Hello,

We run a free after-school technology centre. Its entrance hall is also our event space, so desks cannot stay on the floor. We want ceiling-hung computer workstations: each comes down for a session, a pupil sits in it and works, and afterwards it goes back up.

We need sixteen, all this year. The false ceiling is 4.25 m above the floor and the concrete slab 4.553 m. Each station gets 230 V, 1 kW and a network line. It carries our 21.5 inch all-in-one computer (VESA 100 mount, 5.6 kg), whose screen should tilt by at least 10 degrees.

Users weigh up to 120 kg. The seat must take a test load of 2,450 N, the desk 250 N. In use the seat should be 420 to 530 mm high and the desk top 690 to 850 mm. Some sway is acceptable, and you may fix things to the floor. Raised, it should leave 2 m of headroom. The trip should take no more than half a minute.

Each station may fill 1.9 x 0.9 m in plan, not counting its supply line, and weigh 220 kg with everything on the ceiling.

People will stand underneath. It must not fall if any one device that holds it fails. It must not travel with somebody aboard, must stop before it presses on a person with more than 200 N, and must show people where it is coming down.

We have about 9,000 euros for each, without the computer. I understand you build exhibition machinery, with joinery, composites, machining, printing, metalwork and painting in house, and suppliers for castings, mouldings, extrusions, springs and electronics.

Regards,
Head of facilities

## Design

**What hangs over whom**

There are two load cases. Empty, the station hangs over people; I budget 170 kg for it and 35 kg for what stays on the ceiling. Occupied, it weighs 290 kg, but it is then at its lowest and does not travel. The seat's 2,450 N test is also taken there.

**The winch rides along**

A telescopic mast would stop the sway. From slab to beam top it would measure 2,423 mm extended and 513 mm closed, so it needs at least five sections before any overlap. Ropes need no such length.

A winch above the false ceiling would lighten the station, but every service would mean opening a ceiling at 4.25 m. On board, the winch comes down to 1.9 m above the floor. Power has to follow the station anyway, for the computer. So the station climbs its own ropes.

**Four ropes in two slim beams**

Four ropes, 705 mm apart lengthwise, keep the station level. Each comes down to an end sheave, runs along inside a girder, and turns down over a second sheave to a drum. The ropes are 3.2 mm, breaking at about 8.9 kN. With the station's own weight centred between the ropes and the pupil in the middle of the seat, each rear rope carries 0.88 kN, a factor of 10. With 120 kg perched at the rear end of the seat's side edge, the near pair carries nearly everything: 2.0 kN in the rear rope, a factor of 4.5.

Sheaves measure 64 mm at the rope, twenty rope diameters. They stand 15.5 mm out of the 60 mm girder. A 4 mm rope would want 80 mm sheaves, which stand out about 31 mm. Inside, the girder's wall is 1.5 mm from the rim, so the rope cannot leave its groove.

**Torque, gear and brakes**

The drums are 160 mm at the rope. The empty station asks 170 x 9.81 x 0.08 = 133 N m, the occupied one 228. A 0.75 kW motor gives 5.1 N m at 1,400 rpm; through a 100:1 worm at 59% that is 300 N m, and the reducer is rated for 270.

At 14 rpm the station moves at 117 mm/s. The 1,910 mm stroke takes 3.8 turns; with 2.5 dead turns, 6.3 of the seven grooves are used. The rope stays within 2.7 degrees of square to the drum. A shell 2.7 mm off the barrel holds a slack rope in its groove.

The motor has two independent spring-applied brakes of 8 N m. Either holds 800 N m at the drums. A brake on the drum shaft would bypass the worm, but one strong enough is larger than the drums. One gear path alone is not enough, though rated for twice the empty station. That factor holds up to 172 kg.

**Stopping in the right place**

Four wires with red knobs hang from the ceiling frame. The knobs stand 10 mm under the working position and catch the station if it sinks or tips; they are 510 mm apart across, the ropes only 234 to 286. The front knobs first trip limit switches, 5 mm below the working height. Aluminium markers on the wires trip the working and parking sensors. Whisker switches on top meet the ceiling 100 mm above the end of the stroke.

Resting on its knobs with somebody on the seat's front corner, the station puts 0.86 kN on a front knob. Over 698 mm to the diverter's pin hole that is 600 N m; the cut girder has about 4.4 cm³ there, so 136 MPa in S355. The knob also twists the beam, which needs a test.

The end sheaves run on load pins. More than 10 kg aboard blocks travel; a limit of 20 kg would let a small child ride. A fall of 150 N in their sum, or one slack rope, stops the descent. Two lamps under the seat light the middle of the landing place. A printed film on the floor, 1.9 x 0.9 m and not drawn in the model, is to show its outline.

**One loop for seat, desk and screen**

A closed loop hangs under the reducer and carries the furniture. Bent tube has one depth; this loop needs 77 mm at the front upright and about 280 mm behind the seat. So it is a welded box: two 2.28 mm sides and seven 1.9 mm skins, 143 mm wide. If the back alone carried the seat test, 2,450 N x 0.37 m = 0.91 kN m on about 33 cm³ at the slotted upper corner gives 28 MPa.

Seat, desk and backrest are 44 mm plywood. The desk thins to 6 mm at the user's edge, which leaves 289 mm above the seat for thighs; at full thickness it would be 251.

The computer hangs in two steel forks. It pulls with about 6 N m; a spring carries most of it, and friction washers give 2.8 N m to hold the rest.

**Sixteen sets, no tooling**

At 9,000 euros and sixteen sets, a mould or casting pattern would be shared by too few parts. The price also decides for a stock worm reducer and brake motor instead of a special hoist.

- Loop, beams, brackets and lids: laser-cut S235, folded or rolled. Tabs and slots locate the loop's pieces for welding, so it needs little fixture.
- Girders: sawn S355 tube, windows milled, pin holes reamed in line. The bridge between them is folded S355 plate.
- Drums, sheaves, shaft, knobs and lamp barrels: turned. The drums are black-anodised aluminium.
- Furniture: routed and painted plywood.
- Floor outline: printed, slip-resistant film, stuck down under the lowered station.
- Bought: reducer, motor, encoder, load pins, switches, inverter, safety relay, cable carrier, ropes and fasteners.

**Power that follows**

A nylon cable carrier, about 3.9 m long, hangs from the slab in front of the station and plugs into the slope at the loop's front. It brings mains, control, stop circuit, network and earth. One cable climbs inside the loop and round the motor to the right beam, where a bare aluminium tray carries the inverter and controls. The ropes do not serve as earth conductors.

**Assembly and service**

The ceiling frame goes up first. The loop is welded on one side plate and closed with the other. Winch, loop and yoke are bolted together with eight M12 screws; the lower four are reached through plugged holes in the loop's arch. The ropes are fixed in the drums before these go on their shaft. Then come the beams' electrics and lids, furniture, the ropes' upper ends, stop wires and carrier. Each brake is tested alone before first use. The lids part at the stop wires, so they lift off with the wires in place.

**Against the brief**

The overspeed catches, the loop's second tie, the safety edges and the shorter carrier asked for here are not in the model yet; all of them hold up its release.

- Seat 475 mm (420 to 530), desk 770 mm (690 to 850): met.
- Headroom 2 m: met for the station, missed for its carrier. The knobs hang permanently, with their undersides at 2.01 m. The beams must come down to them, so a loop 90 mm shorter would put them at 1.92 m. The parked loop hangs at 2.06 m, which leaves 60 mm for its safety edge. In front of it the carrier sags to a little over 1.9 m. About 0.2 m must come off its length; its new curve has to be worked out, and its reach at the working height tested.
- Trip within 30 s: met by calculation, 22 s for 1,885 mm with 100 mm of creep, without ramps.
- Plan 1.9 x 0.9 m: met, 1.65 x 0.77 m. The carrier hangs from a point about 1.2 m further forward.
- 220 kg: 205 kg estimated, catches, tie and safety edges not included; to be weighed. These may add 15 kg here, but only 2 kg before the reducer is rated for less than twice the empty station. Either weight must come off elsewhere or a larger reducer go in; which, has to be worked out with them.
- Seat 2,450 N, desk 250 N: to be tested. Hanging on its ropes, the station then puts (1,668 + 2,450) x 0.08 = 329 N m on the reducer, above its running rating of 270. But the gears then stand still, and hoists are proof-tested at rest with 1.25 times their rated load, here 338 N m, which leaves the catches, tie and safety edges 10 kg. The reducer's maker must confirm that torque at rest.
- No single failure: met for the brakes; missed for the motor shaft, worm gear, drum shaft and their keys, which both brakes act through. It is missed too for the reducer's cast case, by which alone the loop hangs. Catches on the beams would not hold the loop if the case broke, so it needs a second tie to the girders, still to be sized. Each beam needs overspeed catches on its two stop wires, with the parking sensors and markers above them, so that they always close on bare wire; the jerk they give is to be worked out and tested. A broken rope leaves three; how far the station then tips is to be tested.
- No travel when occupied: to be tested, with the limit at 10 kg and the pins tested for it.
- Contact under 200 N: missed. It trips at 150 N, and the stopping distance adds to that. Soft safety edges under loop, furniture and beams, cut out round the knobs, must stop it at first touch and then yield further than that distance, below 200 N. The distance and the edges' thickness have to be worked out, and the force measured. Under the desk they take from the 289 mm for thighs, which is to be tried with large users.
- Landing place shown: to be tested, with people standing about. The lamps alone would mark its middle, not its outline; the film on the floor is to show that.
- Screen tilt: met, 12 degrees for the 10 asked.
- 230 V, 1 kW: met; lifting the empty station takes 0.33 kW at the motor, the computer 120 W, the 24 V supply 75 W, the first brake 41 W and the lamps 12 W. That is 0.58 kW, which leaves 0.42 kW for losses.
- 9,000 euros: not costed. Stock drive parts and untooled sheet work serve it, but parts, shop hours and fitting have to be priced before release, with the additions above.
- Sixteen this year: not shown. A schedule has to be drawn up that leaves time for the open design work and tests.

The station can sway. A lanyard stowed under the loop can tie it to the floor, once an anchor is fixed there.

design.py (build123d, millimetres) builds the pieces and their assembly, and ends with product, the parts list, where each made piece names the folder of its shop programs. Its other words: bodies: what moves as one, the first standing still; joins: how the copies of a body hold; joints: a tree, each at 0 in the pose drawn; holds_by: the pair that keeps a setting, or hand, or load; stops: copies that meet at the end of a range; loops: pins that close a linkage; couples: gears, screws, belts and cables; springs: their two ends; cables: drawn only; order: each copy with the way it comes from, and how far; show: about six seconds of the product at work; stands: false if it is held, hung or bolted down; mounted: what a wall, door or bench holds; carries: the load of its use; yearly: how many are made in a year; spec: the ratings, loads, sizes and flows of such a product; drives: what moves each axis; tools: tool points with their payload; unit: two parts of one bought reducer or screw. Part 1 of 4:

FILE: design.py
"""Ceiling-hung computer workstation that climbs its own four ropes."""
import math
from functools import cache

from build123d import *


# ---------------------------------------------------------------- sizes
# Stock sheet
THIN, SKIN, SIDE, BRACKET, PLATE, HEAVY, THICK, BLOCK = 1.21, 1.9, 2.28, 3.04, 4.76, 6.35, 7.94, 12.7
BEND_R = 3
EDGE_BREAK = 0.3  # on the open edges of what is too large or too thin to tumble, dressed by hand before the coat; broken=0 gives such a piece as the laser leaves it
WASHER_T = 2.5  # ISO 7089 M12

# Room and lift; z = 0 is under the keel of the hanging station, which is DROP above its working position
FLOOR_Z = -566  # the room's floor
CEILING_Z, DROP, STROKE, PARK = FLOOR_Z + 4250, 390, 1910, 1495
ROPE_D, ROPE_Y = 3.2, (-350, 355)
ROPE_X = (143, 117)  # front ropes, rear ropes; each meets its drum within 2.7 degrees of square

# Beams
BEAM_W, BEAM_H, BEAM_X, BEAM_Z, BEAM_Y = 200, 70, 255, FLOOR_Z + 2450, (-900, 680)
BEAM_LIP, BEAM_R = 16, 2
BEAM_WALL_H = BEAM_H - THIN
LID_SCREWS, LID_GAP = [(x, y) for x in (-91, 91) for y in (-880, -770, -695, -300, 90, 475, 550, 660)], 0.3
WIRE_Y = (-720, 500)  # the seat passes the rear knobs with 80 to spare
GUIDE_D, GUIDE_SPIGOT, GUIDE_BORE, GUIDE_MOUTH, GUIDE_SENSOR_Z = 44, 28, 13, (22, 9), 30
BULKHEAD_Y, BULKHEAD_SIZE = (-747, -505, 527), (BEAM_W - 2 * SKIN - 0.2, BEAM_WALL_H - 2 * SKIN - 0.2)  # over each knob and at the girder's nose
BEAM_EARTH = (60, 352)
STUB_D, STUB_L, STUB_Y, STUB_Z, STUB_THREAD = 48, 28, (-865, 590), 39, 18
WHISKER_AT, WHISKER_H, WHISKER_SCREW, WHISKER_KNEE, WHISKER_BEND = (-22, -775), 108, 22, 50, 8
LIMIT_X, LIMIT_SCREW, LIMIT_FOOT, PLUNGER_D, PLUNGER_OUT = 31, 18, 5, 6, 7  # the lower final limits, over the front knobs
HOIST_SOCKET_Y, HOIST_THREAD, HOIST_NOSE, HOIST_GRIP, HOIST_PLUG_L, HOIST_CABLE = 635, 23, 15, 10, 60, 14  # M23 connector
SENSOR_L, SENSOR_BACK = 45, 0.3  # M12 x 1, its face just behind the guide's bore

# Girders and bridge
GIRDER_W, GIRDER_H, GIRDER_WALL, GIRDER_R = 50, 60, 4, 6  # the wall carries an occupied station that rests on its knobs alone
GIRDER_Y, GIRDER_Z, GIRDER_MITRE = (-485, 555), FLOOR_Z + 2483, 55
GIRDER_X = BEAM_X - BEAM_W / 2 - GIRDER_W / 2
GAP = GIRDER_X - GIRDER_W / 2  # half the room between the girders
BRIDGE_Y, BRIDGE_TOP, BRIDGE_R, BRIDGE_HOLE = (-5, 185), FLOOR_Z + 2508, 7, 13.5
DUCT_Y, DUCT_D, DUCT_BORE, DUCT_FLANGE, DUCT_L = 405, 38, 33, 44, 58
DUCT_CLIP_Z, DUCT_GROOVE, DUCT_GROOVE_W = 52.6, 36, 2  # DIN 471, 38 x 1.75
WINDOW_END, WINDOW_R = 48, 16  # sheave windows

# Sheaves, twenty rope diameters at the rope
SHEAVE_PITCH, SHEAVE_D, SHEAVE_FACES, SHEAVE_LIP = 64, 70, (-6.5, 8), 23.5
SHEAVE_GROOVE, SHEAVE_FLARE, SHEAVE_EDGE = 4, 45, 1  # DIN 15061: a round bottom, flared flanks and rounded lips
BEARING_BORE, BEARING_D, BEARING_W, BEARING_SEAT = 17, 26, 5, 25.99  # 6803 in an M6 seat, between a shoulder and a snap ring
CLIP_GROOVE, CLIP_W = 27.2, 1.3  # snap ring for bores, 26 x 1.2
SHEAVE_RISE = GIRDER_H / 2 - GIRDER_WALL - 1.5 - SHEAVE_D / 2  # the girder's wall keeps the rope in its groove
SLEEVE_D, SLEEVE_BORE, SLEEVE_ENDS = 19.5, 12.1, (-7.6, 33.6)  # free between the girder's walls, so that the pin takes all the load
SLEEVE_SEAT = BEARING_BORE - 0.01  # 17 g6: the standing inner rings slide on, between a shoulder and a snap ring
SLEEVE_GROOVE, SLEEVE_GROOVE_W = 16.2, 1.1  # snap ring for shafts, 17 x 1
PIN_BORE, PIN_D, PIN_SHANK, PIN_THREAD, PIN_HEAD = 12.03, 11.98, 55, 16, (18, 9)  # ISO 7379, 12 x 55
LOAD_PIN_L, FLAG_W, FLAG_T, FLAG_SCREWS = 66, 22, 4, (44, 58)  # the flag holds a load pin's measuring direction upright

# Winch
HUB_Y, HUB_Z, WORM_RISE, RATIO = 90, FLOOR_Z + 2298, 90, 100
CASE_W, CASE_L, CASE_Z, FOOT_HOLES = 130, 206, (-103, 135), (100, 140)  # NMRV 090
QUILL_L, MOTOR_FACE, MOTOR_PCD, SIDE_PCD, SIDE_PILOT = 140, 130, 165, 130, 110
FOOT_T, FOOT_BORE, FOOT_POCKET, UNIT_FLANGE = 11, 13, (27.5, 53, 36), (150, 6)
BRAKE_D, BRAKE_L, BRAKE_SEAT, FAN_L = 108, 45, 215, 14  # a stage hoist's double brake and the fan, under the motor's cowl
BRAKE_AT, FAN_AT = (BRAKE_SEAT, BRAKE_SEAT + BRAKE_L), BRAKE_SEAT + 2 * BRAKE_L + 2
DRUM_X, DRUM_L, DRUM_PITCH_D, DRUM_D, DRUM_FLANGE, DRUM_FLANGE_T = 75, 98, 160, 159.4, 184, 5
DRUM_BORE, DRUM_WEB, DRUM_RECESS = 149, (60, 90), 56
SPACER_D, SPACER_L = 50, DRUM_X + DRUM_WEB[0] - QUILL_L // 2
GROOVE_PITCH, GROOVE_DEPTH, GROOVE_TIP, GROOVE_ANGLE, GROOVE_ZONE = 3.8, 1.4, 1.8, 60, (21, 80)
DRUM_ROOT = DRUM_D - 2 * GROOVE_DEPTH - 0.4
ANCHOR_D, ROPE_TURNS, DEAD_TURNS = 7, 7, 2.5
ANCHOR_Z = [24.5 + k * ROPE_TURNS * GROOVE_PITCH for k in (0, 1)]  # rear rope, front rope
WOUND = DEAD_TURNS + DROP / (math.pi * DRUM_PITCH_D)
KEEPER_R, KEEPER_L, KEEPER_ARC, KEEPER_LAND, KEEPER_TAB = 82.4, 99, 170, 12, 8  # 2.7 off the barrel: a slack rope cannot leave its groove
SHAFT_D, SHAFT_FIT, SHAFT_L, SHAFT_THREAD = 35, 0.02, 328, 22
KEY_W, KEY_H, KEY_L, KEY_SEAT, KEY_TOP, KEY_PLAY, KEY_END, KEY_X = 10, 8, 80, 5, 20.8, 0.02, 0.2, (-120, 0, 120)  # DIN 6885
END_WASHER_D, END_WASHER_T, END_SINK = 54, 8, 22.4

# Loop: corners (y, z, radius) above the keel, with the steel on the left of the way round
LOOP_Z, LOOP_W, LOOP_H = FLOOR_Z + 560, 143, 1610  # so tall that the knobs under the beams hang above 2 m
SKIN_W = LOOP_W - 2 * SIDE
DESK_Z, SEAT_Z, SLAB_T = FLOOR_Z + 1160, FLOOR_Z + 865, 44
DESK_LEDGE, SEAT_LEDGE = DESK_Z - SLAB_T - LOOP_Z, SEAT_Z - SLAB_T - HEAVY - LOOP_Z
TIGHT = BEND_R + SKIN
OUTER = [(-15, LOOP_H, 0), (-701, 1132, 80), (-905, 710, 80), (-905, 450, 40), (315, 0, 60), (730, 258, 40), (640, 1410, 150), (480, LOOP_H, 30)]
INNER = [(-70, 1472, 20), (505, 1402, 90), (445, SEAT_LEDGE, BEND_R), (215, SEAT_LEDGE, TIGHT), (165, 208, BEND_R), (10, 208, BEND_R),
         (-548, 402, BEND_R), (-600, DESK_LEDGE, TIGHT), (-828, DESK_LEDGE, BEND_R), (-828, 710, 50), (-628, 1065, 50)]
# Each skin runs from one seam (edge, mm along it) to the next; the seams are dressed to fit, welded and ground flush
OUTER_SEAMS = [(0, 0), (3, 610), (5, 90), (7, 297)]
INNER_SEAMS = [(9, 350), (12, 200), (15, 22), (19, 70), (20, 350)]
# Combs: the corner, and how far the slots run before and after it
OUTER_COMBS = [(1, 38, 42), (2, 32, 44), (3, 66, 596), (4, 40, 40), (5, 36, 36), (6, 70, 70)]
INNER_COMBS = [(1, 105, 105)]
COMB_SLOTS, COMB_PITCH, COMB_W = 7, 19, 9
# Skins, pads, gussets, shelf and neck stand in the sides on tabs, which are welded and ground flush
TAB_L, TAB_PLAY = 20, 0.3
OUTER_TABS = {0: (50, 360, 700), 1: (70, 390), 2: (110,), 3: (100, 660, 1000, 1220), 4: (80, 410), 5: (55, 200, 550, 960), 6: (100, 205), 7: (60, 270)}
INNER_TABS = {0: (160, 440), 1: (160, 250, 620, 1000), 2: (130,), 4: (91,), 5: (80, 510), 6: (80,), 7: (60,), 8: (40, 100), 9: (40, 375), 10: (100, 540)}
NECK_L, NECK_TABS, NECK_Z, HORN_H = 180, (-70, -25, 25, 70), HUB_Z + CASE_Z[0] - BLOCK, 33
ACCESS_D = 24  # a key reaches the neck's bolts through the arch
GUSSET_H, GUSSET_WINDOW = 54, (96, 34)
GUSSET_AT = [(0, 150), (0, 560), (2, 190), (3, 330), (3, 900), (5, 130), (5, 900), (6, 200)]
RING_AT, PAD_L = [(2, 216), (3, 545)], 28
LANYARD_D, LANYARD_SAG, FERRULE_D, FERRULE_L = 7, [(5, 20), (200, 38), (330, 40)], 12, 40
LAMP_Y, LAMP_X, LAMP_Z, LAMP_D, LAMP_L = 117, 37, FLOOR_Z + 570, 50, 86
LAMP_BORE, LAMP_DEPTH, LAMP_THREAD, LAMP_THREAD_L, LAMP_SPIGOT, LAMP_WAY = 38, 22, 45, 10, (12, 15), 7
LAMP_RING_T, LAMP_RING_L, LAMP_RING_BORE, LAMP_RELIEF, LENS_T, LED_SCREW, LED_THREAD = 8, 5, 37, 1.6, 3, 15, 9
CUSHION_CORD, CUSHION_Z = 2.5, (LAMP_RING_L + LENS_T + LAMP_THREAD_L) / 2  # an O-ring behind the lens, squeezed 20%
SHELF_L, SHELF_Z = 36, LAMP_Z + LAMP_RING_T + LAMP_L
ENTRY_AT, ENTRY_D, ENTRY_PCD = (1, 138), 60, 74
SOCKET_SIZE, SOCKET_SCREWS = (86, 44), [(s * ENTRY_PCD / 2, 0) for s in (1, -1)]  # the carrier's socket, behind the skin
CONTACT_D, CONTACT_DEPTH, CONTACT_RECESS, CONTACT_KEY = 56, 34, 12, 5  # its plug
EXIT_AT, EXIT_D = (6, 150), 44
COVER_AT, COVER_SIZE, COVER_WINDOW, COVER_SCREWS = (9, 125), (120, 150), (92, 122), (106, 136)
HATCH_AT, HATCH_SIZE, HATCH_WINDOW, HATCH_SCREWS = (4, 91), (120, 104), (92, 84), (106, 88)  # under the seat, over the lamps
SOCKET_AT, DRIVER_AT, EARTH_AT = (25, 35), (0, -35), (0, 0)  # on the service cover
DRIVER_EARS, EARTH_D, EARTH_L, LOOP_EARTH_AT, LOOP_EARTH_X = 36, 5, 12, (1, 310), 38

# Furniture
DESK = [(318, -30, 8), (318, -560, 50), (138, -730, 12), (138, -910, 4), (94, -910, 4), (94, -870, 6), (73, -870, 0), (73, -816, 9)]
DESK_BEVEL, DESK_EDGE = -540, 6
SEAT = [(260, -30, 15), (260, 340, 25), (190, 400, 25)]
SEAT_BEVEL, SEAT_EDGE, SITTER_Y = 120, 12, 200
SEAT_PLATE, SEAT_SCREWS = (250, 280, 270), [(x, y) for x in (-100, 100) for y in (160, 370)]  # width, length, middle
SEAT_TABS, SEAT_SLOT = (250, 380), 7
BACK_AT, BACK_L, BACK_SCREWS, BACK_SINK = (1, 650), 515, [(x, y) for x in (-40, 40) for y in (-200, 200)], (11, 32)
SUPPORT_Y, SUPPORT_L, SUPPORT_LEG, SUPPORT_W, PLATE_R = -730, 270, 36, 40, 5
SUPPORT_BOLTS, SUPPORT_BOLT_Z, SUPPORT_SCREWS, SUPPORT_SCREW_X = (-95, 0, 95), -22, (-122, 0, 122), 24
INSERT_D, INSERT_L, INSERT_PILOT, INSERT_DEPTH = 10, 15, 8, 22  # DIN 7965 M6
THUMB_D, THUMB_HEAD, THUMB_L, THUMB_RELIEF = 10, 32, 16, (4.4, 2)

# Screen mount
FORK_AT, FORK_L, FORK_REACH, FORK_NOSE = (9, 265), 70, 84, 30
FORK_SCREWS = [(x, y) for x in (-45, 45) for y in (-25, 25)]
CRADLE_W, CRADLE_L, CRADLE_REACH, VESA = 130, 124, 68, 100  # VESA 100 x 100, M4
# A spring carries the computer's 6 N m to within 1.1; at each pivot a disc spring presses 265 N on two faces of fibre, 2.8 N m in all
FRICTION_D, FRICTION_T, DISC_D, DISC_T, DISC_H = 24, 2, 18, 0.5, 0.65
BALANCE_WIRE, BALANCE_D, BALANCE_COILS, BALANCE_FREE, BALANCE_Y, EYE_POST_H = 2, 16, 19, 64, (-25, 50), 10  # its posts stand on the fork and on the cradle
FORK_W = CRADLE_W - 2 * (BRACKET + FRICTION_T)
SCREEN_LEAN, TILT, TILT_STOP_R, TILT_SLOT, PIVOT_HOLE, STOP_HOLE = 8, 6, 20, 8.9, 8.2, 5.2
SCREEN_W, SCREEN_H, SCREEN_D, SCREEN_DROP, SCREEN_CHIN = 528, 376, 50, 8, 55
PORT_X, PORT_Y, INLET_Y = (-75, -95, -115, -135, -155, -175), -148, -100
HANK_AT, HANK_R, HANK_SKEW, HANK_PITCH = (-105, -700), 58, 146, 10  # the spare length of the computer's mains lead

# Cable carrier: links on alternate cross pins; its way from the loop to the ceiling, heights above the floor
LINK_D, LINK_PITCH, LINK_RIB, LINK_PIN, LINK_SWING, CARRIER_LANE = 56, 32, 11, 5, 34, 18.5
LINKS_A_BODY = 3
CARRIER_WAY = [(0, -860, 1600), (16, -1015, 1570), (70, -1290, 1535), (135, -1540, 1522), (203, -1800, 1575), (240, -1970, 1645), (240, -2090, 1745),
               (212, -2170, 1920), (220, -2205, 2100), (268, -2195, 2320), (284, -2165, 2520), (275, -2140, 2800), (265, -2120, 3400), (265, -2120, CEILING_Z - FLOOR_Z)]
CORE_D, CORE_STOP = 2, 8
BRACKET_PIN, SWIVEL_L, SWIVEL_H, FLANGE_T, TIE_D, TIE_W = 16, 26, 22, 5, 48, 4.8
HANGER_W, HANGER_Y, HANGER_ANCHORS = 130, (-60, 70), [(-40, -30), (40, -30)]
PLUG_Z, PLUG_SCREWS = 130, [(x, z) for x in (-48, 48) for z in (-31, 31)]
PLUG_HOOD, PLUG_H, GLAND_X, GLAND_D, GLAND_THREAD = (120, 44), 100, (-42, 0, 42), 20, 9  # M20 x 1.5
FEEDS = {"Mains": 14, "Control": 11, "Network": 7}  # cables from the wall cabinet
GLAND_AF = {"Mains": 27, "Control": 24, "Network": 24}

# Ceiling frame, above the false ceiling
FRAME_Z, FRAME_W, FRAME_H, FRAME_WALL, FRAME_R, RAIL_Y = FLOOR_Z + 4445, 40, 60, 3, 5, (-780, 560)
FRAME_TOP = FRAME_Z + FRAME_H / 2
POST_H, POST_Y, FOOT_SIZE, FOOT_PITCH = 70, (-520, 270), (170, 90), 124
SLAB_SCREW_L, DROP_IN_D, DROP_IN_L, DROP_IN_THREAD = 25, 15, 50, 22  # M12: 14.6 of thread is engaged at the feet, 19.5 at the hanger
EYE_Z, EYE_R, EYE_WIRE, EYE_L, EYE_HOLE, THIMBLE_R, SLEEVE_DROP = FLOOR_Z + 4350, 17, 5, 160, 13, 7, 74
BUSH_D, BUSH_WALL, BUSH_L, BUSH_HOLE = 17.2, 2, 58, 17.5  # each eye bolt's nuts clamp a bush and the top wall, not the hollow tube
ROSE_D, ROSE_HOLE = (48, 150), (28, 16)  # ropes, stop wires; the ropes clear theirs through 300 of sway
KNOB_D, KNOB_FOOT, KNOB_H, KNOB_RIM, KNOB_POCKET, WIRE_HOLE = 76, 42, 42, 8, (10.5, 14), 3.5
KNOB_Z = BEAM_Z - DROP - 10
MARKER_D, MARKER_L, MARKER_TIP, MARKER_NOSE, MARKER_SCREWS = 12, 50, 5, 8, (-12, 12)
MARKER_Z = BEAM_Z + SKIN + GUIDE_SENSOR_Z + PARK
STOP_D, STOP_L = 10, 9

# Electronics tray in the right beam
TRAY_X, TRAY_Y, TRAY_W, TRAY_L = 262, -83, 148, 826
TRAY_Z = BEAM_Z + SKIN + 2
TRAY_SCREWS = [(x, y) for x in (-62, 62) for y in (-269, 10, 403)]
UNIT_X, UNIT_W, UNIT_EAR, CORRIDOR = 288, 92, 9, 198
UNITS = {"Terminal block": (270, 80, 42), "Inverter": (108, 170, 55), "Brake rectifier": (-34, 40, 30), "Safety relay": (-148, 114, 36), "Power supply": (-292, 99, 30)}  # y, length, height
TRAY_EARTH = (215, 300)
BOARD_AT, BOARD_SIZE, BOARD_T, BOARD_R, BOARD_LIFT, BOARD_HOLES = (288, -428), (90, 130), 1.6, 3, 12, (80, 120)
CORNER_NAMES = ["front right", "rear right", "front left", "rear left"]
BOARD_PLUGS = {**{name: (-36, 45 - 18 * k) for k, name in enumerate(["supply", "bus", "inverter", "encoder", "brake", "enable"])},
               **{name: (36, 45.5 - 13 * k) for k, name in enumerate(["park right", "park left", "floor right", "floor left", *CORNER_NAMES])}}

LOW = (Align.CENTER, Align.CENTER, Align.MIN)
HIGH = (Align.CENTER, Align.CENTER, Align.MAX)
SUB = Mode.SUBTRACT
X, Y, Z = Vector(1, 0, 0), Vector(0, 1, 0), Vector(0, 0, 1)
SIDES = (1, -1)  # right, left
FLIP = Rot(180, 0, 0)


# ---------------------------------------------------------------- sketch helpers
def rounded(points):
    """A sketch through corners (u, v) or (u, v, radius)."""
    with BuildSketch() as sketch:
        Polygon(*[p[:2] for p in points], align=None)
        for u, v, *radius in points:
            if any(radius):
                fillet(sketch.vertices().sort_by_distance((u, v, 0))[0], radius[0])
    return sketch.sketch


def band(points, near, far):
    """The section of a folded sheet: what lies from near to far on the left of a line through corners (u, v, radius)."""
    ways = [(Vector(b[:2]) - Vector(a[:2])).normalized() for a, b in zip(points, points[1:])]
    lines = [[], []]
    for p, a, b in zip(points, [ways[0], *ways], [*ways, ways[-1]]):
        mitre, turn = Z.cross(a + b) / (1 + a.dot(b)), math.copysign(1, a.cross(b).Z)
        for line, depth in zip(lines, (near, far)):
            line.append((p[0] + mitre.X * depth, p[1] + mitre.Y * depth, p[2] and p[2] - turn * depth))
    return rounded(lines[0] + lines[1][::-1])


def channel(width, height, thickness, radius=BEND_R):
    """A U-section that stands on v = 0."""
    half, outer = width / 2, radius + thickness
    return band([(-half, height, 0), (-half, 0, outer), (half, 0, outer), (half, height, 0)], 0, thickness)


def turned(*points):
    """A half section (radius, z), to be revolved about Z."""
    return Plane.XZ * rounded(points)


def along(outline, edge, distance):
    """The point so far along an edge of one of the loop's outlines; a negative distance counts back from its end."""
    a, b = (Vector(outline[(edge + k) % len(outline)][:2]) for k in (0, 1))
    p = (a if distance >= 0 else b) + (b - a).normalized() * distance
    return p.X, p.Y, 0


def on_skin(outline, edge, distance):
    """A place on the loop's skin: z points out of it, y back along the edge."""
    (y0, z0, _), (y1, z1, _) = along(outline, edge, distance), along(outline, edge, distance + 1)
    return Plane((0, y0, z0), X, (0, z1 - z0, y0 - y1)).location


def facing(point, way, x_dir=None):
    return Plane(origin=point, x_dir=x_dir, z_dir=way).location


def corners(size):
    return [(x * size[0] / 2, y * size[1] / 2) for x in (-1, 1) for y in (-1, 1)]


def circle_of(diameter, count=4, start=45):
    return [(diameter / 2 * math.cos(a), diameter / 2 * math.sin(a)) for a in (math.radians(start + 360 * k / count) for k in range(count))]


def holes(places, diameter, depth=30):
    """Holes through a wall, along each place's z."""
    with Locations(*places):
        Cylinder(diameter / 2, depth, mode=SUB)


def flat_plate(size, thickness, radius=0, cuts=()):
    """A rectangular plate on z = 0; cuts are (places, diameter)."""
    with BuildPart() as part:
        with BuildSketch():
            RectangleRounded(*size, radius) if radius else Rectangle(*size)
            for places, diameter in cuts:
                with Locations(*places):
                    Circle(diameter / 2, mode=SUB)
        extrude(amount=thickness)
    return part.part


def ring(bore, outside, length, edge=0):
    with BuildPart() as part:
        with BuildSketch():
            Circle(outside / 2)
            Circle(bore / 2, mode=SUB)
        extrude(amount=length)
        if edge:
            chamfer(part.edges().filter_by(GeomType.CIRCLE), edge)
    return part.part


# ---------------------------------------------------------------- loop
def tab_places(outline):
    """Each tab of the skins on an outline, as (edge, distance); those over the pads among them."""
    listed, pads = (OUTER_TABS, RING_AT) if outline is OUTER else (INNER_TABS, [FORK_AT])
    return [(edge, distance) for edge, distances in listed.items() for distance in distances] + pads


def gusset_place(edge, distance):
    return on_skin(OUTER, edge, distance) * Pos(0, 0, -SKIN - GUSSET_H / 2) * Rot(90, 0, 0)


def make_loop_side(broken=EDGE_BREAK):
    notches = [(on_skin(outline, *at), SKIN) for outline in (OUTER, INNER) for at in tab_places(outline)]
    notches += [(on_skin(OUTER, *at), SKIN + THICK) for at in RING_AT] + [(on_skin(INNER, *FORK_AT), SKIN + HEAVY)]
    slots = [(gusset_place(*at), BRACKET) for at in GUSSET_AT] + [(Pos(0, LAMP_Y, SHELF_Z - LOOP_Z), BLOCK)]
    slots += [(Pos(0, HUB_Y + y, NECK_Z - LOOP_Z), BLOCK) for y in NECK_TABS]
    with BuildPart() as part:
        with BuildSketch(Plane.YZ):
            add(rounded(OUTER))
            add(rounded(INNER), mode=SUB)
            with Locations((HUB_Y, LOOP_H)):
                RectangleRounded(NECK_L, 2 * HORN_H, 6)  # the horn that hangs on the neck's tabs
            with Locations(*[(y, SEAT_LEDGE) for y in SEAT_TABS]):
                Rectangle(TAB_L, 2 * (HEAVY - 1))
        extrude(amount=SIDE / 2, both=True)
        if broken:
            chamfer(part.faces().filter_by(Axis.X).edges(), broken)
        holes([facing((0, SUPPORT_Y + y, DESK_LEDGE + SUPPORT_BOLT_Z), X) for y in SUPPORT_BOLTS], CLINCH[6][1])
        for place, depth in notches:
            with Locations(place):
                Box(LOOP_W, TAB_L + TAB_PLAY, 2 * depth, mode=SUB)
        for place, thickness in slots:
            with Locations(place * Pos(0, 0, thickness / 2)):
                Box(LOOP_W, TAB_L + TAB_PLAY, thickness + TAB_PLAY, mode=SUB)
    return part.part


def skin(outline, seams, number, combs, broken=EDGE_BREAK):
    """One length of the loop's skin, with the tabs and combs that fall on it."""
    (first, lead), (last, tail) = seams[number:number + 2]
    bends = [k % len(outline) for k in range(first + 1, last + 1)]
    tabs = [(edge, distance) for edge, distance in tab_places(outline) for k in (edge, edge + len(outline)) if (first, lead) < (k, distance) < (last, tail)]
    with BuildPart() as part:
        with BuildSketch(Plane.YZ):
            add(band([along(outline, first, lead), *(outline[k] for k in bends), along(outline, last, tail)], 0, SKIN))
        extrude(amount=SKIN_W / 2, both=True)
        with Locations(*[on_skin(outline, *at) for at in tabs]):
            Box(LOOP_W, TAB_L, SKIN, align=HIGH)
        if broken:  # the tabs' ends, in line with the sides' edges
            ends = part.faces().group_by(Axis.X)
            chamfer([edge for edge in (ends[0] + ends[-1]).edges() if edge.length > 2 * SKIN], broken)
        for corner, before, after in combs:
            if corner in bends:
                slot = band([along(outline, corner - 1, -before), outline[corner], along(outline, corner, after)], -1, SKIN + 1)
                with BuildSketch(*[Plane.YZ.offset((k - COMB_SLOTS // 2) * COMB_PITCH) for k in range(COMB_SLOTS)]):
                    add(slot)
                extrude(amount=COMB_W / 2, both=True, mode=SUB)
                if broken:
                    chamfer(part.edges(Select.NEW), broken)
    return part.part


def make_face_skin(broken=EDGE_BREAK):
    entry = on_skin(OUTER, *ENTRY_AT)
    with BuildPart() as part:
        add(skin(OUTER, OUTER_SEAMS, 0, OUTER_COMBS, broken))
        holes([entry], ENTRY_D)
        holes([entry * Pos(p) for p in circle_of(ENTRY_PCD) + SOCKET_SCREWS], 4.5)
        holes([on_skin(OUTER, *LOOP_EARTH_AT) * Pos(LOOP_EARTH_X, 0)], EARTH_D)
    return part.part


def skin_at_y(outline, edge, y):
    """Where an upright line passes through the skin."""
    (y0, z0, _), (y1, z1, _) = outline[edge:edge + 2]
    return on_skin(outline, edge, (y - y0) * math.hypot(y1 - y0, z1 - z0) / (y1 - y0))


def make_keel_skin(broken=EDGE_BREAK):
    with BuildPart() as part:
        add(skin(OUTER, OUTER_SEAMS, 1, OUTER_COMBS, broken))
        with BuildSketch(Plane(skin_at_y(OUTER, 3, LAMP_Y))):
            with Locations((-LAMP_X, 0), (LAMP_X, 0)):
                SlotOverall(LAMP_D + 7, LAMP_D + 1.5, rotation=90)
        extrude(amount=10, both=True, mode=SUB)
        if broken:
            chamfer(part.edges(Select.NEW), broken)
    return part.part


def make_back_skin(broken=EDGE_BREAK):
    with BuildPart() as part:
        add(skin(OUTER, OUTER_SEAMS, 2, OUTER_COMBS, broken))
        holes([on_skin(OUTER, *EXIT_AT)], EXIT_D)
    return part.part


ACCESS_HOLES = [skin_at_y(INNER, 0, HUB_Y + y) * Pos(x, 0) for x, y in corners(FOOT_HOLES)]


def make_arch_skin(broken=EDGE_BREAK):
    with BuildPart() as part:
        add(skin(INNER, INNER_SEAMS, 0, INNER_COMBS, broken))
        holes(ACCESS_HOLES, ACCESS_D)
    return part.part


def make_spine_skin(broken=EDGE_BREAK):
    with BuildPart() as part:
        add(skin(INNER, INNER_SEAMS, 1, INNER_COMBS, broken))
        holes([on_skin(INNER, *BACK_AT) * Pos(p) for p in BACK_SCREWS], CLINCH[6][1])
    return part.part


def make_knee_skin(broken=EDGE_BREAK):
    hatch = on_skin(INNER, *HATCH_AT)
    with BuildPart() as part:
        add(skin(INNER, INNER_SEAMS, 2, INNER_COMBS, broken))
        with BuildSketch(Plane(hatch)):
            RectangleRounded(*HATCH_WINDOW, 8)
        extrude(amount=10, both=True, mode=SUB)
        holes([hatch * Pos(p) for p in corners(HATCH_SCREWS)], CLINCH[4][1])
    return part.part


def make_screen_skin(broken=EDGE_BREAK):
    cover = on_skin(INNER, *COVER_AT)
    with BuildPart() as part:
        add(skin(INNER, INNER_SEAMS, 3, INNER_COMBS, broken))
        with BuildSketch(Plane(cover)):
            RectangleRounded(*COVER_WINDOW, 8)
        extrude(amount=10, both=True, mode=SUB)
        holes([cover * Pos(p) for p in corners(COVER_SCREWS)], CLINCH[4][1])
        holes([on_skin(INNER, *FORK_AT) * Pos(p) for p in FORK_SCREWS], 7.5)
    return part.part


def cross_plate(length, thickness, places=(), diameter=0, tabs=(0,)):
    """A plate between the loop's sides, with tabs that reach through them and holes of one diameter."""
    with BuildPart() as part:
        with BuildSketch():
            Rectangle(SKIN_W, length)
            with Locations(*[(0, y) for y in tabs]):
                Rectangle(LOOP_W, TAB_L)
        extrude(amount=thickness)
        if places:
            holes(places, diameter)
    return part.part


def make_gusset():
    with BuildPart() as part:
        add(cross_plate(GUSSET_H, BRACKET))
        with BuildSketch():
            RectangleRounded(*GUSSET_WINDOW, 12)  # cable way
        extrude(amount=BRACKET, mode=SUB)
    return part.part


def make_ring_pad():
    return cross_plate(PAD_L, THICK, [(0, 0)], 8)  # M8


def make_fork_pad():
    return cross_plate(FORK_L, HEAVY, FORK_SCREWS, 6)  # M6


def make_lamp_shelf():
    return cross_plate(SHELF_L, BLOCK, [(-LAMP_X, 0), (LAMP_X, 0)], LAMP_SPIGOT[0])  # M12 x 1


def make_seat_plate():
    with BuildPart() as part:
        add(flat_plate(SEAT_PLATE[:2], HEAVY, 20, [([(x, y - SEAT_PLATE[2]) for x, y in SEAT_SCREWS], 6.6)]))
        with Locations(*[(s * (LOOP_W + TAB_PLAY - SEAT_SLOT) / 2, y - SEAT_PLATE[2]) for s in SIDES for y in SEAT_TABS]):
            Box(SEAT_SLOT, TAB_L + TAB_PLAY, HEAVY, align=LOW, mode=SUB)  # plug-welded to the sides' tabs
    return part.part


def make_service_cover():
    x, y = SOCKET_AT
    return flat_plate(COVER_SIZE, SKIN, 5, [(corners(COVER_SCREWS), 4.5), ([(-x, y), (x, y)], 20.5), ([EARTH_AT], EARTH_D),
                                            ([(DRIVER_AT[0] + s * DRIVER_EARS, DRIVER_AT[1]) for s in SIDES], CLINCH[3][1])])


def make_lamp_hatch():
    return flat_plate(HATCH_SIZE, SKIN, 5, [(corners(HATCH_SCREWS), 4.5), ([(s * DRIVER_EARS, 0) for s in SIDES], CLINCH[3][1])])


def make_neck():
    """Welded between the horns of the loop's sides; the reducer's feet are bolted on it."""
    return cross_plate(NECK_L, BLOCK, corners(FOOT_HOLES), BRIDGE_HOLE, NECK_TABS)


def make_lamp_barrel():
    radius, spigot, top = LAMP_D / 2, LAMP_SPIGOT[0], LAMP_L + LAMP_SPIGOT[1]
    with BuildPart() as part:
        revolve(turned((LAMP_THREAD / 2, 0), (radius - 0.5, 0), (radius, 0.5), (radius, LAMP_L - 0.5), (radius - 0.5, LAMP_L), (spigot / 2 - 0.75, LAMP_L),
                       (spigot / 2 - 0.75, LAMP_L + LAMP_RELIEF), (spigot / 2, LAMP_L + LAMP_RELIEF), (spigot / 2, top - 0.6), (spigot / 2 - 0.6, top), (LAMP_WAY / 2, top),
                       (LAMP_WAY / 2, LAMP_DEPTH), (LAMP_BORE / 2, LAMP_DEPTH), (LAMP_BORE / 2, LAMP_THREAD_L), (LAMP_THREAD / 2, LAMP_THREAD_L)), Axis.Z)
        with Locations((-LED_SCREW, 0, LAMP_DEPTH), (LED_SCREW, 0, LAMP_DEPTH)):
            Cylinder(1.5, LED_THREAD, align=LOW, mode=SUB)  # M3
    return part.part


def make_lamp_ring():
    """Its rim is knurled."""
    with BuildPart() as part:
        revolve(turned((LAMP_RING_BORE / 2, -LAMP_RING_T), (LAMP_D / 2, -LAMP_RING_T), (LAMP_D / 2, 0), (LAMP_THREAD / 2 - 0.75, 0), (LAMP_THREAD / 2 - 0.75, LAMP_RELIEF),
                       (LAMP_THREAD / 2, LAMP_RELIEF), (LAMP_THREAD / 2, LAMP_RING_L - 0.5), (LAMP_THREAD / 2 - 0.5, LAMP_RING_L), (LAMP_RING_BORE / 2, LAMP_RING_L)), Axis.Z)
    return part.part


# ---------------------------------------------------------------- furniture
def both_halves(half):
    return half + [(-x, y, r) for x, y, r in half[::-1]]


DESK_SCREWS = [(s * (LOOP_W / 2 + SUPPORT_SCREW_X), SUPPORT_Y + y) for y in SUPPORT_SCREWS for s in SIDES]


def slab(outline, bevel, edge_y, edge_t, inserts):
    """Two plies of 22 mm, bevelled underneath from y = bevel to a thin edge."""
    with BuildPart() as part:
        with BuildSketch():
            add(rounded(outline))
        extrude(amount=SLAB_T)
        with BuildSketch(Plane.YZ):
            add(rounded([(bevel, 0), (edge_y, 0), (edge_y, SLAB_T - edge_t)]))
        extrude(amount=400, both=True, mode=SUB)
        with Locations(*inserts):
            Cylinder(INSERT_PILOT / 2, INSERT_DEPTH, align=LOW, mode=SUB)
    return part.part


def make_desk():
    return slab(both_halves(DESK), DESK_BEVEL, DESK[0][1], DESK_EDGE, DESK_SCREWS)


def make_seat():
    return slab(both_halves(SEAT), SEAT_BEVEL, SEAT[0][1], SEAT_EDGE, SEAT_SCREWS)


def make_backrest():
    with BuildPart() as part:
        with BuildSketch():
            RectangleRounded(LOOP_W, BACK_L, 8)
        extrude(amount=SLAB_T)
        with Locations(*[(x, y, SLAB_T) for x, y in BACK_SCREWS]):
            CounterBoreHole(3.3, BACK_SINK[0] / 2, BACK_SINK[1])
    return part.part


def make_desk_support():
    with BuildPart() as part:
        with BuildSketch(Plane.XZ):
            add(band([(SUPPORT_W, 0, 0), (0, 0, PLATE_R + PLATE), (0, -SUPPORT_LEG, 0)], 0, PLATE))
        extrude(amount=SUPPORT_L / 2, both=True)
        holes([(SUPPORT_SCREW_X, y) for y in SUPPORT_SCREWS], 6.6)
        holes([facing((0, y, SUPPORT_BOLT_Z), X) for y in SUPPORT_BOLTS], 6.6)
    return part.part


def make_thumb_screw():
    radius, (relief, relief_l) = THUMB_D / 2, THUMB_RELIEF
    with BuildPart() as part:
        revolve(turned((0, -THUMB_L), (2.4, -THUMB_L), (3, 0.6 - THUMB_L), (3, -relief_l), (relief / 2, -relief_l), (relief / 2, 0), (radius, 0), (radius, THUMB_HEAD - 1),
                       (radius - 1, THUMB_HEAD), (0, THUMB_HEAD)), Axis.Z)
    return part.part


def fork(width, length, reach):
    """A U-bracket whose legs taper to a round nose about the pivot."""
    with BuildPart() as part:
        with BuildSketch(Plane.XZ):
            add(channel(width, reach + FORK_NOSE, BRACKET))
        extrude(amount=length / 2, both=True)
        with BuildSketch(Plane.YZ):
            shoulder = 20
            span = math.hypot(length / 2, reach - shoulder)
            touch = math.acos(FORK_NOSE / span) - math.atan2(reach - shoulder, length / 2)
            nose = FORK_NOSE * math.cos(touch), reach + FORK_NOSE * math.sin(touch)
            with BuildLine():
                Polyline((-nose[0], nose[1]), (-length / 2, shoulder), (-length / 2, 0), (length / 2, 0), (length / 2, shoulder), nose)
                ThreePointArc(nose, (0, reach + FORK_NOSE), (-nose[0], nose[1]))
            make_face()
        extrude(amount=width, both=True, mode=Mode.INTERSECT)
        holes([facing((0, 0, reach), X)], PIVOT_HOLE, 2 * width)
    return part.part


FORK = Pos(0, 0, LOOP_Z) * on_skin(INNER, *FORK_AT)
PIVOT = (FORK * Pos(0, 0, FORK_REACH)).position
CRADLE = Pos(PIVOT) * Rot(90 + SCREEN_LEAN, 0, 0) * Pos(0, 0, -CRADLE_REACH)
TILT_STOP = (CRADLE * Pos(0, 0, CRADLE_REACH + TILT_STOP_R)).position
EYE_POSTS = [at * Pos(0, y, BRACKET) for at, y in zip((FORK, CRADLE), BALANCE_Y)]
BALANCE_ENDS = [(at * Pos(0, 0, EYE_POST_H)).position for at in EYE_POSTS]
BALANCE_L = round((BALANCE_ENDS[1] - BALANCE_ENDS[0]).length, 1)


def make_screen_fork():
    with BuildPart() as part:
        add(fork(FORK_W, FORK_L, FORK_REACH))
        holes(FORK_SCREWS, 6.6)
        holes([(0, BALANCE_Y[0])], 4)  # M4
        holes([FORK.inverse() * facing(TILT_STOP, X)], STOP_HOLE, 2 * FORK_W)
    return part.part


def make_screen_cradle():
    swing = TILT - math.degrees(0.2 / TILT_STOP_R)
    with BuildPart() as part:
        add(fork(CRADLE_W, CRADLE_L, CRADLE_REACH))
        holes(corners((VESA, VESA)), 4.5)
        holes([(0, BALANCE_Y[1])], 4)  # M4
        with BuildSketch(Plane.YZ):
            with BuildLine(mode=Mode.PRIVATE):
                arc = CenterArc((0, CRADLE_REACH), TILT_STOP_R, 90 - swing, 2 * swing)
            SlotArc(arc, TILT_SLOT)
        extrude(amount=CRADLE_W, both=True, mode=SUB)
    return part.part


def make_balance_spring():
    return ring(BALANCE_D - 2 * BALANCE_WIRE, BALANCE_D, BALANCE_L)


def make_spring_post():
    """M4, with an eye for the spring's hook."""
    with BuildPart() as part:
        with BuildSketch():
            RegularPolygon(3.5, 6, major_radius=False)
        extrude(amount=3)
        Cylinder(2, 3, align=HIGH)
        with BuildSketch(Plane.YZ):
            with Locations((0, EYE_POST_H / 2 + 2)):
                SlotCenterToCenter(EYE_POST_H - 4, 7, rotation=90)
            with Locations((0, EYE_POST_H)):
                Circle(1.5, mode=SUB)
        extrude(amount=1.5, both=True)
    return part.part


# ---------------------------------------------------------------- yoke and beams
# Sheave axles (y, z, rope plane): front end, front diverter, rear diverter, rear end
ROPE_UP = HUB_Y - DRUM_PITCH_D / 2
AXLES = [(ROPE_Y[0] + SHEAVE_PITCH / 2, GIRDER_Z - SHEAVE_RISE, ROPE_X[0]), (ROPE_UP - SHEAVE_PITCH / 2, GIRDER_Z + SHEAVE_RISE, ROPE_X[0]),
         (ROPE_UP + SHEAVE_PITCH / 2, GIRDER_Z + SHEAVE_RISE, ROPE_X[1]), (ROPE_Y[1] - SHEAVE_PITCH / 2, GIRDER_Z - SHEAVE_RISE, ROPE_X[1])]
WINDOWS = [(AXLES[0][0], AXLES[0][0], 1), (AXLES[1][0], AXLES[2][0], -1), (AXLES[3][0], AXLES[3][0], 1)]  # from, to, top or bottom
WEIGHING = {0: 1, 3: -1}  # the end sheaves run on load pins, whose flags point toward the hub
FLAG_HOLES = [(AXLES[k][0] + way * reach, AXLES[k][1]) for k, way in WEIGHING.items() for reach in FLAG_SCREWS]
MITRE_RUN = GIRDER_W / 2 * math.tan(math.radians(GIRDER_MITRE))
CAP_SIZE = (round(GIRDER_W / math.cos(math.radians(GIRDER_MITRE))) - 4, GIRDER_H - 2)


def girder(side):
    front, rear = GIRDER_Y
    half = side * GIRDER_W / 2
    with BuildPart() as part:
        with BuildSketch(Plane.XZ):
            RectangleRounded(GIRDER_W, GIRDER_H, GIRDER_R)
            RectangleRounded(GIRDER_W - 2 * GIRDER_WALL, GIRDER_H - 2 * GIRDER_WALL, GIRDER_R - GIRDER_WALL, mode=SUB)
        extrude(amount=rear + MITRE_RUN, both=True)
        with BuildSketch():
            add(rounded([(half, front - MITRE_RUN), (half, rear + MITRE_RUN), (-half, rear - MITRE_RUN), (-half, front + MITRE_RUN)]))
        extrude(amount=GIRDER_H, both=True, mode=Mode.INTERSECT)
        for start, end, way in WINDOWS:
            with BuildSketch(Plane.XY.offset(way * GIRDER_H / 2)):
                with Locations((0, (start + end) / 2)):
                    RectangleRounded(GIRDER_W - 2 * GIRDER_WALL, end - start + 2 * WINDOW_END, WINDOW_R)
            extrude(amount=GIRDER_R + 1, both=True, mode=SUB)
        holes([facing((0, y, z - GIRDER_Z), X) for y, z, _ in AXLES], PIN_BORE, 2 * GIRDER_W)
        holes([facing((-half, y, z - GIRDER_Z), X) for y, z in FLAG_HOLES], 5, 3 * GIRDER_WALL)  # M5
        holes([facing((0, DUCT_Y, 0), X)], DUCT_D, 2 * GIRDER_W)
    return part.part


def make_right_girder():
    return girder(1)


def make_left_girder():
    return girder(-1)


def make_girder_cap():
    return flat_plate(CAP_SIZE, SKIN, 4)


def make_bridge():
    with BuildPart() as part:
        with BuildSketch(Plane.YZ):
            add(channel(BRIDGE_Y[1] - BRIDGE_Y[0], BRIDGE_TOP - HUB_Z - CASE_Z[1], PLATE, BRIDGE_R))
        extrude(amount=GAP, both=True)
        holes(corners(FOOT_HOLES), BRIDGE_HOLE)
    return part.part


def beam(side):
    """A lipped channel; side points away from the hub."""
    half, outer = BEAM_W / 2, BEAM_R + SKIN
    right = [(half, 0, outer), (half, BEAM_WALL_H, outer), (half - BEAM_LIP, BEAM_WALL_H, 0)]
    with BuildPart() as part:
        with BuildSketch(Plane.XZ.offset(-BEAM_Y[0] - SKIN)):
            add(band([(-u, v, r) for u, v, r in right[::-1]] + right, 0, SKIN))
        extrude(amount=BEAM_Y[1] - BEAM_Y[0] - 2 * SKIN, dir=Y)
        holes([(0, y) for y in WIRE_Y], GUIDE_SPIGOT + 0.2)
        holes([(side * BEAM_EARTH[0], BEAM_EARTH[1])], EARTH_D)
        holes([(side * WHISKER_AT[0] + s * WHISKER_SCREW, WHISKER_AT[1]) for s in SIDES], CLINCH[4][1])
        holes([(side * LIMIT_X, WIRE_Y[0])], PLUNGER_D + 1)
        holes([(side * LIMIT_X, WIRE_Y[0] + s * LIMIT_SCREW) for s in SIDES], CLINCH[4][1])
        holes([(x, y, BEAM_WALL_H) for x, y in LID_SCREWS], CLINCH[4][1], 10)
        holes([facing((-side * half, y, z - BEAM_Z), X) for y, z, _ in AXLES], 12.5)
        holes([facing((-side * half, DUCT_Y, GIRDER_Z - BEAM_Z), X)], DUCT_D + 1, 10)
        holes([facing((side * half, y, STUB_Z), X) for y in STUB_Y], 9)
        if side > 0:
            holes([(TRAY_X - BEAM_X + x, TRAY_Y + y) for x, y in TRAY_SCREWS], CLINCH[4][1])
            holes([facing((-half, HOIST_SOCKET_Y, GIRDER_Z - BEAM_Z), X)], 20.5, 10)
    return part.part


def make_right_beam():
    return beam(1)


def make_left_beam():
    return beam(-1)


def make_beam_end():
    return flat_plate((BEAM_W, BEAM_WALL_H), SKIN, BEAM_R + SKIN)


def make_bulkhead():
    return flat_plate(BULKHEAD_SIZE, SKIN, BEAM_R + 1, [([(CORRIDOR - BEAM_X, 0)], EXIT_D)])


def lid_plate(front, rear, broken, cuts=()):
    """The lids are closed and part at the stop wires, so that each lifts straight off; on the left they lie turned over"""
    screws = [(x, y) for x, y in LID_SCREWS if front < y < rear]
    joints = [(0, y) for y in (front, rear) if y in WIRE_Y]
    with BuildPart() as part:
        with BuildSketch():
            with Locations((0, (front + rear) / 2)):
                RectangleRounded(BEAM_W, rear - front - LID_GAP, 2)
            for places, diameter in (screws, 4.5), (joints, GUIDE_SPIGOT + 0.4), *cuts:
                with Locations(*places):
                    Circle(diameter / 2, mode=SUB)
        extrude(amount=THIN)
        if broken:
            chamfer([edge for face in part.faces().filter_by(Axis.Z) for edge in face.outer_wire().edges()], broken)
    return part.part


def make_front_lid(broken=EDGE_BREAK):
    return lid_plate(BEAM_Y[0], WIRE_Y[0], broken, [([WHISKER_AT], 15)])


def make_beam_lid(broken=EDGE_BREAK):
    return lid_plate(*WIRE_Y, broken, [([BEAM_EARTH], EARTH_D)])


def make_rear_lid(broken=EDGE_BREAK):
    return lid_plate(WIRE_Y[1], BEAM_Y[1], broken)


def make_wire_guide():
    top, body, spigot, bore, mouth, funnel = BEAM_WALL_H - SKIN, GUIDE_D / 2, GUIDE_SPIGOT / 2, GUIDE_BORE / 2, GUIDE_MOUTH[0] / 2, GUIDE_MOUTH[1]
    with BuildPart() as part:
        revolve(turned((mouth, -SKIN), (spigot - 0.5, -SKIN), (spigot, 0.5 - SKIN), (spigot, 0), (body, 0), (body, top), (spigot, top), (spigot, top + 2.5),
                       (spigot - 0.5, top + 3), (mouth, top + 3), (bore, top + 3 - funnel), (bore, funnel - SKIN)), Axis.Z)
        with Locations(facing((0, 0, GUIDE_SENSOR_Z), X)):
            Cylinder(6, GUIDE_D, align=LOW, mode=SUB)  # M12 x 1
    return part.part


def make_cable_duct():
    seat, bore, root, far = DUCT_D / 2 - 0.1, DUCT_BORE / 2, DUCT_GROOVE / 2, DUCT_CLIP_Z + DUCT_GROOVE_W
    with BuildPart() as part:
        revolve(turned((bore + 1, -3), (DUCT_FLANGE / 2, -3), (DUCT_FLANGE / 2, 0), (seat, 0), (seat, DUCT_CLIP_Z), (root, DUCT_CLIP_Z), (root, far), (seat, far),
                       (seat, DUCT_L - 1), (seat - 0.5, DUCT_L), (bore + 0.5, DUCT_L), (bore, DUCT_L - 0.5), (bore, -2)), Axis.Z)
    return part.part


def make_side_stub():
    with BuildPart() as part:
        Cylinder(STUB_D / 2, STUB_L, align=LOW)
        chamfer(part.edges().sort_by(Axis.Z)[-1], 1.5)
        Cylinder(4, STUB_THREAD, align=LOW, mode=SUB)  # M8
    return part.part


FLANK = math.radians(SHEAVE_FLARE / 2)
GROOVE_APEX = (SHEAVE_PITCH - ROPE_D + SHEAVE_GROOVE - SHEAVE_GROOVE / math.sin(FLANK)) / 2  # where the flanks would meet
GROOVE_LIP = (SHEAVE_D / 2 - GROOVE_APEX) * math.tan(FLANK)


def make_sheave():
    (low, high), rim, seat = SHEAVE_FACES, SHEAVE_D / 2, BEARING_SEAT / 2
    groove = [(rim, -GROOVE_LIP, SHEAVE_EDGE), (GROOVE_APEX, 0, SHEAVE_GROOVE / 2), (rim, GROOVE_LIP, SHEAVE_EDGE)]
    with BuildPart() as part:
        revolve(turned((SHEAVE_LIP / 2, low), (rim - 0.5, low), (rim, low + 0.5), *groove, (rim, high - 0.5), (rim - 0.5, high), (seat + 0.3, high), (seat, high - 0.3),
                       (seat, BEARING_W + CLIP_W), (CLIP_GROOVE / 2, BEARING_W + CLIP_W), (CLIP_GROOVE / 2, BEARING_W), (seat, BEARING_W), (seat, -BEARING_W),
                       (SHEAVE_LIP / 2, -BEARING_W)), Axis.Z)
    return part.part

def make_sheave_sleeve():
    """Makes one piece of a sheave and its bearings; the bore's lead-ins find the pin."""
    (low, high), body, seat, root, bore = SLEEVE_ENDS, SLEEVE_D / 2, SLEEVE_SEAT / 2, SLEEVE_GROOVE / 2, SLEEVE_BORE / 2
    land = -BEARING_W - SLEEVE_GROOVE_W
    with BuildPart() as part:
        revolve(turned((bore + 1, low), (seat - 0.3, low), (seat, low + 0.3), (seat, land), (root, land), (root, -BEARING_W), (seat, -BEARING_W), (seat, BEARING_W), (body, BEARING_W),
                       (body, high - 0.5), (body - 0.5, high), (bore + 1, high), (bore, high - 1), (bore, low + 1)), Axis.Z)
    return part.part


def make_sheave_pin():
    shank, (head, head_l), tip = PIN_D / 2, PIN_HEAD, PIN_SHANK + PIN_THREAD
    with BuildPart() as part:
        revolve(turned((0, -head_l), (head / 2 - 1, -head_l), (head / 2, 1 - head_l), (head / 2, 0), (shank, 0), (shank, PIN_SHANK - 0.3), (shank - 0.3, PIN_SHANK),
                       (5, PIN_SHANK), (5, tip - 1), (4, tip), (0, tip)), Axis.Z)
        with BuildSketch(Plane.XY.offset(-head_l)):
            RegularPolygon(3, 6, major_radius=False)
        extrude(amount=5, mode=SUB)
    return part.part


def make_load_pin():
    """Gauged in two necks beside the girder's walls; its socket is at the tip."""
    shank, end, flag_l = PIN_D / 2, LOAD_PIN_L - 10, FLAG_SCREWS[-1] + FLAG_W - 3
    with BuildPart() as part:
        revolve(turned((0, 0), (shank, 0), (shank, end - 1), (shank - 1, end), (4, end), (4, LOAD_PIN_L), (0, LOAD_PIN_L)), Axis.Z)
        with Locations((0, 0, GIRDER_WALL), (0, 0, GIRDER_W - GIRDER_WALL - 3)):
            add(ring(PIN_D - 1, PIN_D + 1, 3), mode=SUB)
        with BuildSketch(), Locations(((flag_l - FLAG_W) / 2, 0)):
            SlotOverall(flag_l, FLAG_W)
        extrude(amount=-FLAG_T)
        holes([(x, 0) for x in FLAG_SCREWS], 5.5)
    return part.part


# ---------------------------------------------------------------- winch
def keyway(length):
    """The keyway of a hub on the drum shaft, toward +x."""
    Box(KEY_TOP, KEY_W + KEY_PLAY, length, align=(Align.MIN, Align.CENTER, Align.CENTER), mode=SUB)


def drum(left_hand):
    barrel, root, flange, (start, end) = DRUM_D / 2, DRUM_ROOT / 2, DRUM_FLANGE / 2, GROOVE_ZONE
    cheek, floor, mouth = DRUM_L - DRUM_FLANGE_T, barrel - GROOVE_DEPTH, GROOVE_TIP / 2 + (GROOVE_DEPTH + 0.1) * math.tan(math.radians(GROOVE_ANGLE / 2))
    with BuildPart() as turn:
        with BuildLine():
            helix = Helix(GROOVE_PITCH, GROOVE_PITCH, barrel, lefthand=left_hand)
        sweep(turned((floor, -GROOVE_TIP / 2), (barrel + 0.1, -mouth), (barrel + 0.1, mouth), (floor, GROOVE_TIP / 2)), helix, is_frenet=True)
    with BuildPart() as part:
        revolve(turned((DRUM_BORE / 2 + 0.5, 0), (root - 0.5, 0), (root, 0.5), (root, start), (barrel, start), (barrel, end), (root, end), (root, cheek),
                       (flange - 0.5, cheek), (flange, cheek + 0.5), (flange, DRUM_L - 1), (flange - 1, DRUM_L), (DRUM_RECESS / 2 + 0.5, DRUM_L), (DRUM_RECESS / 2, DRUM_L - 0.5),
                       (DRUM_RECESS / 2, DRUM_WEB[1]), (SHAFT_D / 2, DRUM_WEB[1]), (SHAFT_D / 2, DRUM_WEB[0] + 1), (SHAFT_D / 2 + 1, DRUM_WEB[0]), (DRUM_BORE / 2, DRUM_WEB[0]), (DRUM_BORE / 2, 0.5)), Axis.Z)
        for k in range(-2, 2 * ROPE_TURNS + 1):
            with Locations((0, 0, ANCHOR_Z[0] + k * GROOVE_PITCH)):
                add(turn.part, mode=SUB)
        keyway(2 * DRUM_L)
        holes([facing((barrel, 0, z), X) for z in ANCHOR_Z], ANCHOR_D, 20)
    return part.part


def make_right_drum():
    return drum(True)


def make_left_drum():
    return drum(False)


KEEPER_LANDS = [Rot(0, 0, angle) * Pos(KEEPER_R + SKIN / 2, way * KEEPER_LAND / 2) for angle, way in ((0, -1), (KEEPER_ARC, 1))]


def make_keeper_shell():
    """Lies close over the back and the top of a drum, from the cheek to the drum's flange."""
    with BuildPart() as part:
        revolve(turned((KEEPER_R, 0), (KEEPER_R + SKIN, 0), (KEEPER_R + SKIN, KEEPER_L), (KEEPER_R, KEEPER_L)), Axis.Z, KEEPER_ARC)
        with Locations(*KEEPER_LANDS):
            Box(SKIN, KEEPER_LAND, KEEPER_L, align=LOW)
            Box(SKIN, KEEPER_TAB, SKIN, align=HIGH)
    return part.part


def make_keeper_cheek():
    """A standing flange for the drum's inner end, on the reducer's pilot."""
    with BuildPart() as part:
        add(ring(SIDE_PILOT + 0.3, DRUM_FLANGE, SKIN))
        holes(circle_of(SIDE_PCD, 4, KEEPER_ARC / 2), 11)
        with Locations(*KEEPER_LANDS):
            Box(SKIN + 2 * TAB_PLAY, KEEPER_TAB + TAB_PLAY, SKIN, align=LOW, mode=SUB)
    return part.part


def make_drum_shaft():
    with BuildPart() as part:
        Cylinder((SHAFT_D - SHAFT_FIT) / 2, SHAFT_L)
        chamfer(part.edges().filter_by(GeomType.CIRCLE), 1)
        with BuildSketch(Plane.YZ.offset(SHAFT_D / 2 - KEY_SEAT)):
            with Locations(*[(0, z) for z in KEY_X]):
                SlotOverall(KEY_L + KEY_END, KEY_W, rotation=90)
        extrude(amount=KEY_H, mode=SUB)
        holes([(0, 0, s * SHAFT_L / 2) for s in SIDES], 10, 2 * SHAFT_THREAD)  # M10
    return part.part


def make_drum_spacer():
    """Holds the left drum off the reducer's hollow shaft, as the encoder's hub does the right one."""
    with BuildPart() as part:
        add(ring(SHAFT_D, SPACER_D, SPACER_L, 0.5))
        keyway(2 * SPACER_L)
    return part.part


def make_end_washer():
    radius, bore = END_WASHER_D / 2, 5.5
    with BuildPart() as part:
        revolve(turned((bore, 0), (radius - 0.5, 0), (radius, 0.5), (radius, END_WASHER_T - 0.5), (radius - 0.5, END_WASHER_T), (END_SINK / 2, END_WASHER_T),
                       (bore, END_WASHER_T - END_SINK / 2 + bore)), Axis.Z)
    return part.part


def make_reducer_case():
    """Worm reducer of size 90: output along X, worm along Y."""
    (low, high), (pocket_x, pocket_y, pocket_z) = CASE_Z, FOOT_POCKET
    worm = Plane((0, 0, WORM_RISE), X, Y)
    with BuildPart() as part:
        with BuildSketch(Plane.YZ):
            add(rounded([(-97, low + 4, 40), (97, low + 4, 40), (97, high - 4, 8), (-97, high - 4, 8)]))
        extrude(amount=42, both=True)
        with BuildSketch(Plane.YZ.offset(40), Plane.YZ.offset(-CASE_W / 2)):
            with Locations((0, (low + high) / 2)):
                RectangleRounded(CASE_L, high - low, 8)
        extrude(amount=CASE_W / 2 - 40)
        with Locations((0, 0, low + 13), (0, 0, high - 13)):
            Box(CASE_W, CASE_L - 30, 26)
        with Locations(*[(*p, z) for p in corners((CASE_W - pocket_x, CASE_L - pocket_y)) for z in (low + FOOT_T, high - FOOT_T - pocket_z)]):
            Box(*FOOT_POCKET, align=LOW, mode=SUB)  # pockets behind the feet
        with Locations(Plane.YZ):
            Cylinder(SIDE_PILOT / 2, CASE_W + 3.6)
        with Locations(*[(0, 0, z) for z in range(-36, 37, 12)]):
            Box(84, CASE_L, 4)  # cooling ribs
        with Locations(worm):
            with Locations((0, 0, -106)):
                Cylinder(39, 12, align=LOW)  # end cap
            Cylinder(42, MOTOR_FACE - 12, align=LOW)
            with Locations((0, 0, MOTOR_FACE)):
                Cylinder(100, 12, align=HIGH)  # IEC 80 B5 flange
                Cylinder(65, 4, align=HIGH, mode=SUB)
                holes(circle_of(MOTOR_PCD), 10, 24)  # M10
            Cylinder(22, 130, mode=SUB)
            Cylinder(16.5, MOTOR_FACE, align=LOW, mode=SUB)
            holes([(0, 0, s * 72.5) for s in SIDES], 52, 15)
        with Locations(Plane.YZ):
            Cylinder(75, 48, mode=SUB)
            Cylinder(40, 80, mode=SUB)
            Cylinder(36, QUILL_L, mode=SUB)
            holes([(*p, s * CASE_W / 2) for p in circle_of(SIDE_PCD) for s in SIDES], 10, 40)  # M10
        holes([(*p, z) for p in corners(FOOT_HOLES) for z in CASE_Z], FOOT_BORE, 2 * FOOT_T)
    return part.part


# The insides of the reducer and the motor, and the encoder
def make_worm_wheel():
    with BuildPart() as part:
        Cylinder(25, QUILL_L)
        Cylinder(30, 48)
        Cylinder(72, 30)
        Cylinder(SHAFT_D / 2, QUILL_L, mode=SUB)
        keyway(QUILL_L)
    return part.part


def make_worm():
    with BuildPart() as part:
        revolve(turned((0, -80), (12.48, -80), (12.48, -65), (17.5, -65), (17.5, 65), (12.48, 65), (12.48, 80.2), (16, 80.2), (16, MOTOR_FACE - 5),
                       (9.5, MOTOR_FACE - 5), (9.5, MOTOR_FACE - 42), (0, MOTOR_FACE - 42)), Axis.Z)
        with Locations((0, 0, MOTOR_FACE - 42)):
            Box(12.3, 6, 42, align=(Align.MIN, Align.CENTER, Align.MIN), mode=SUB)
    return part.part
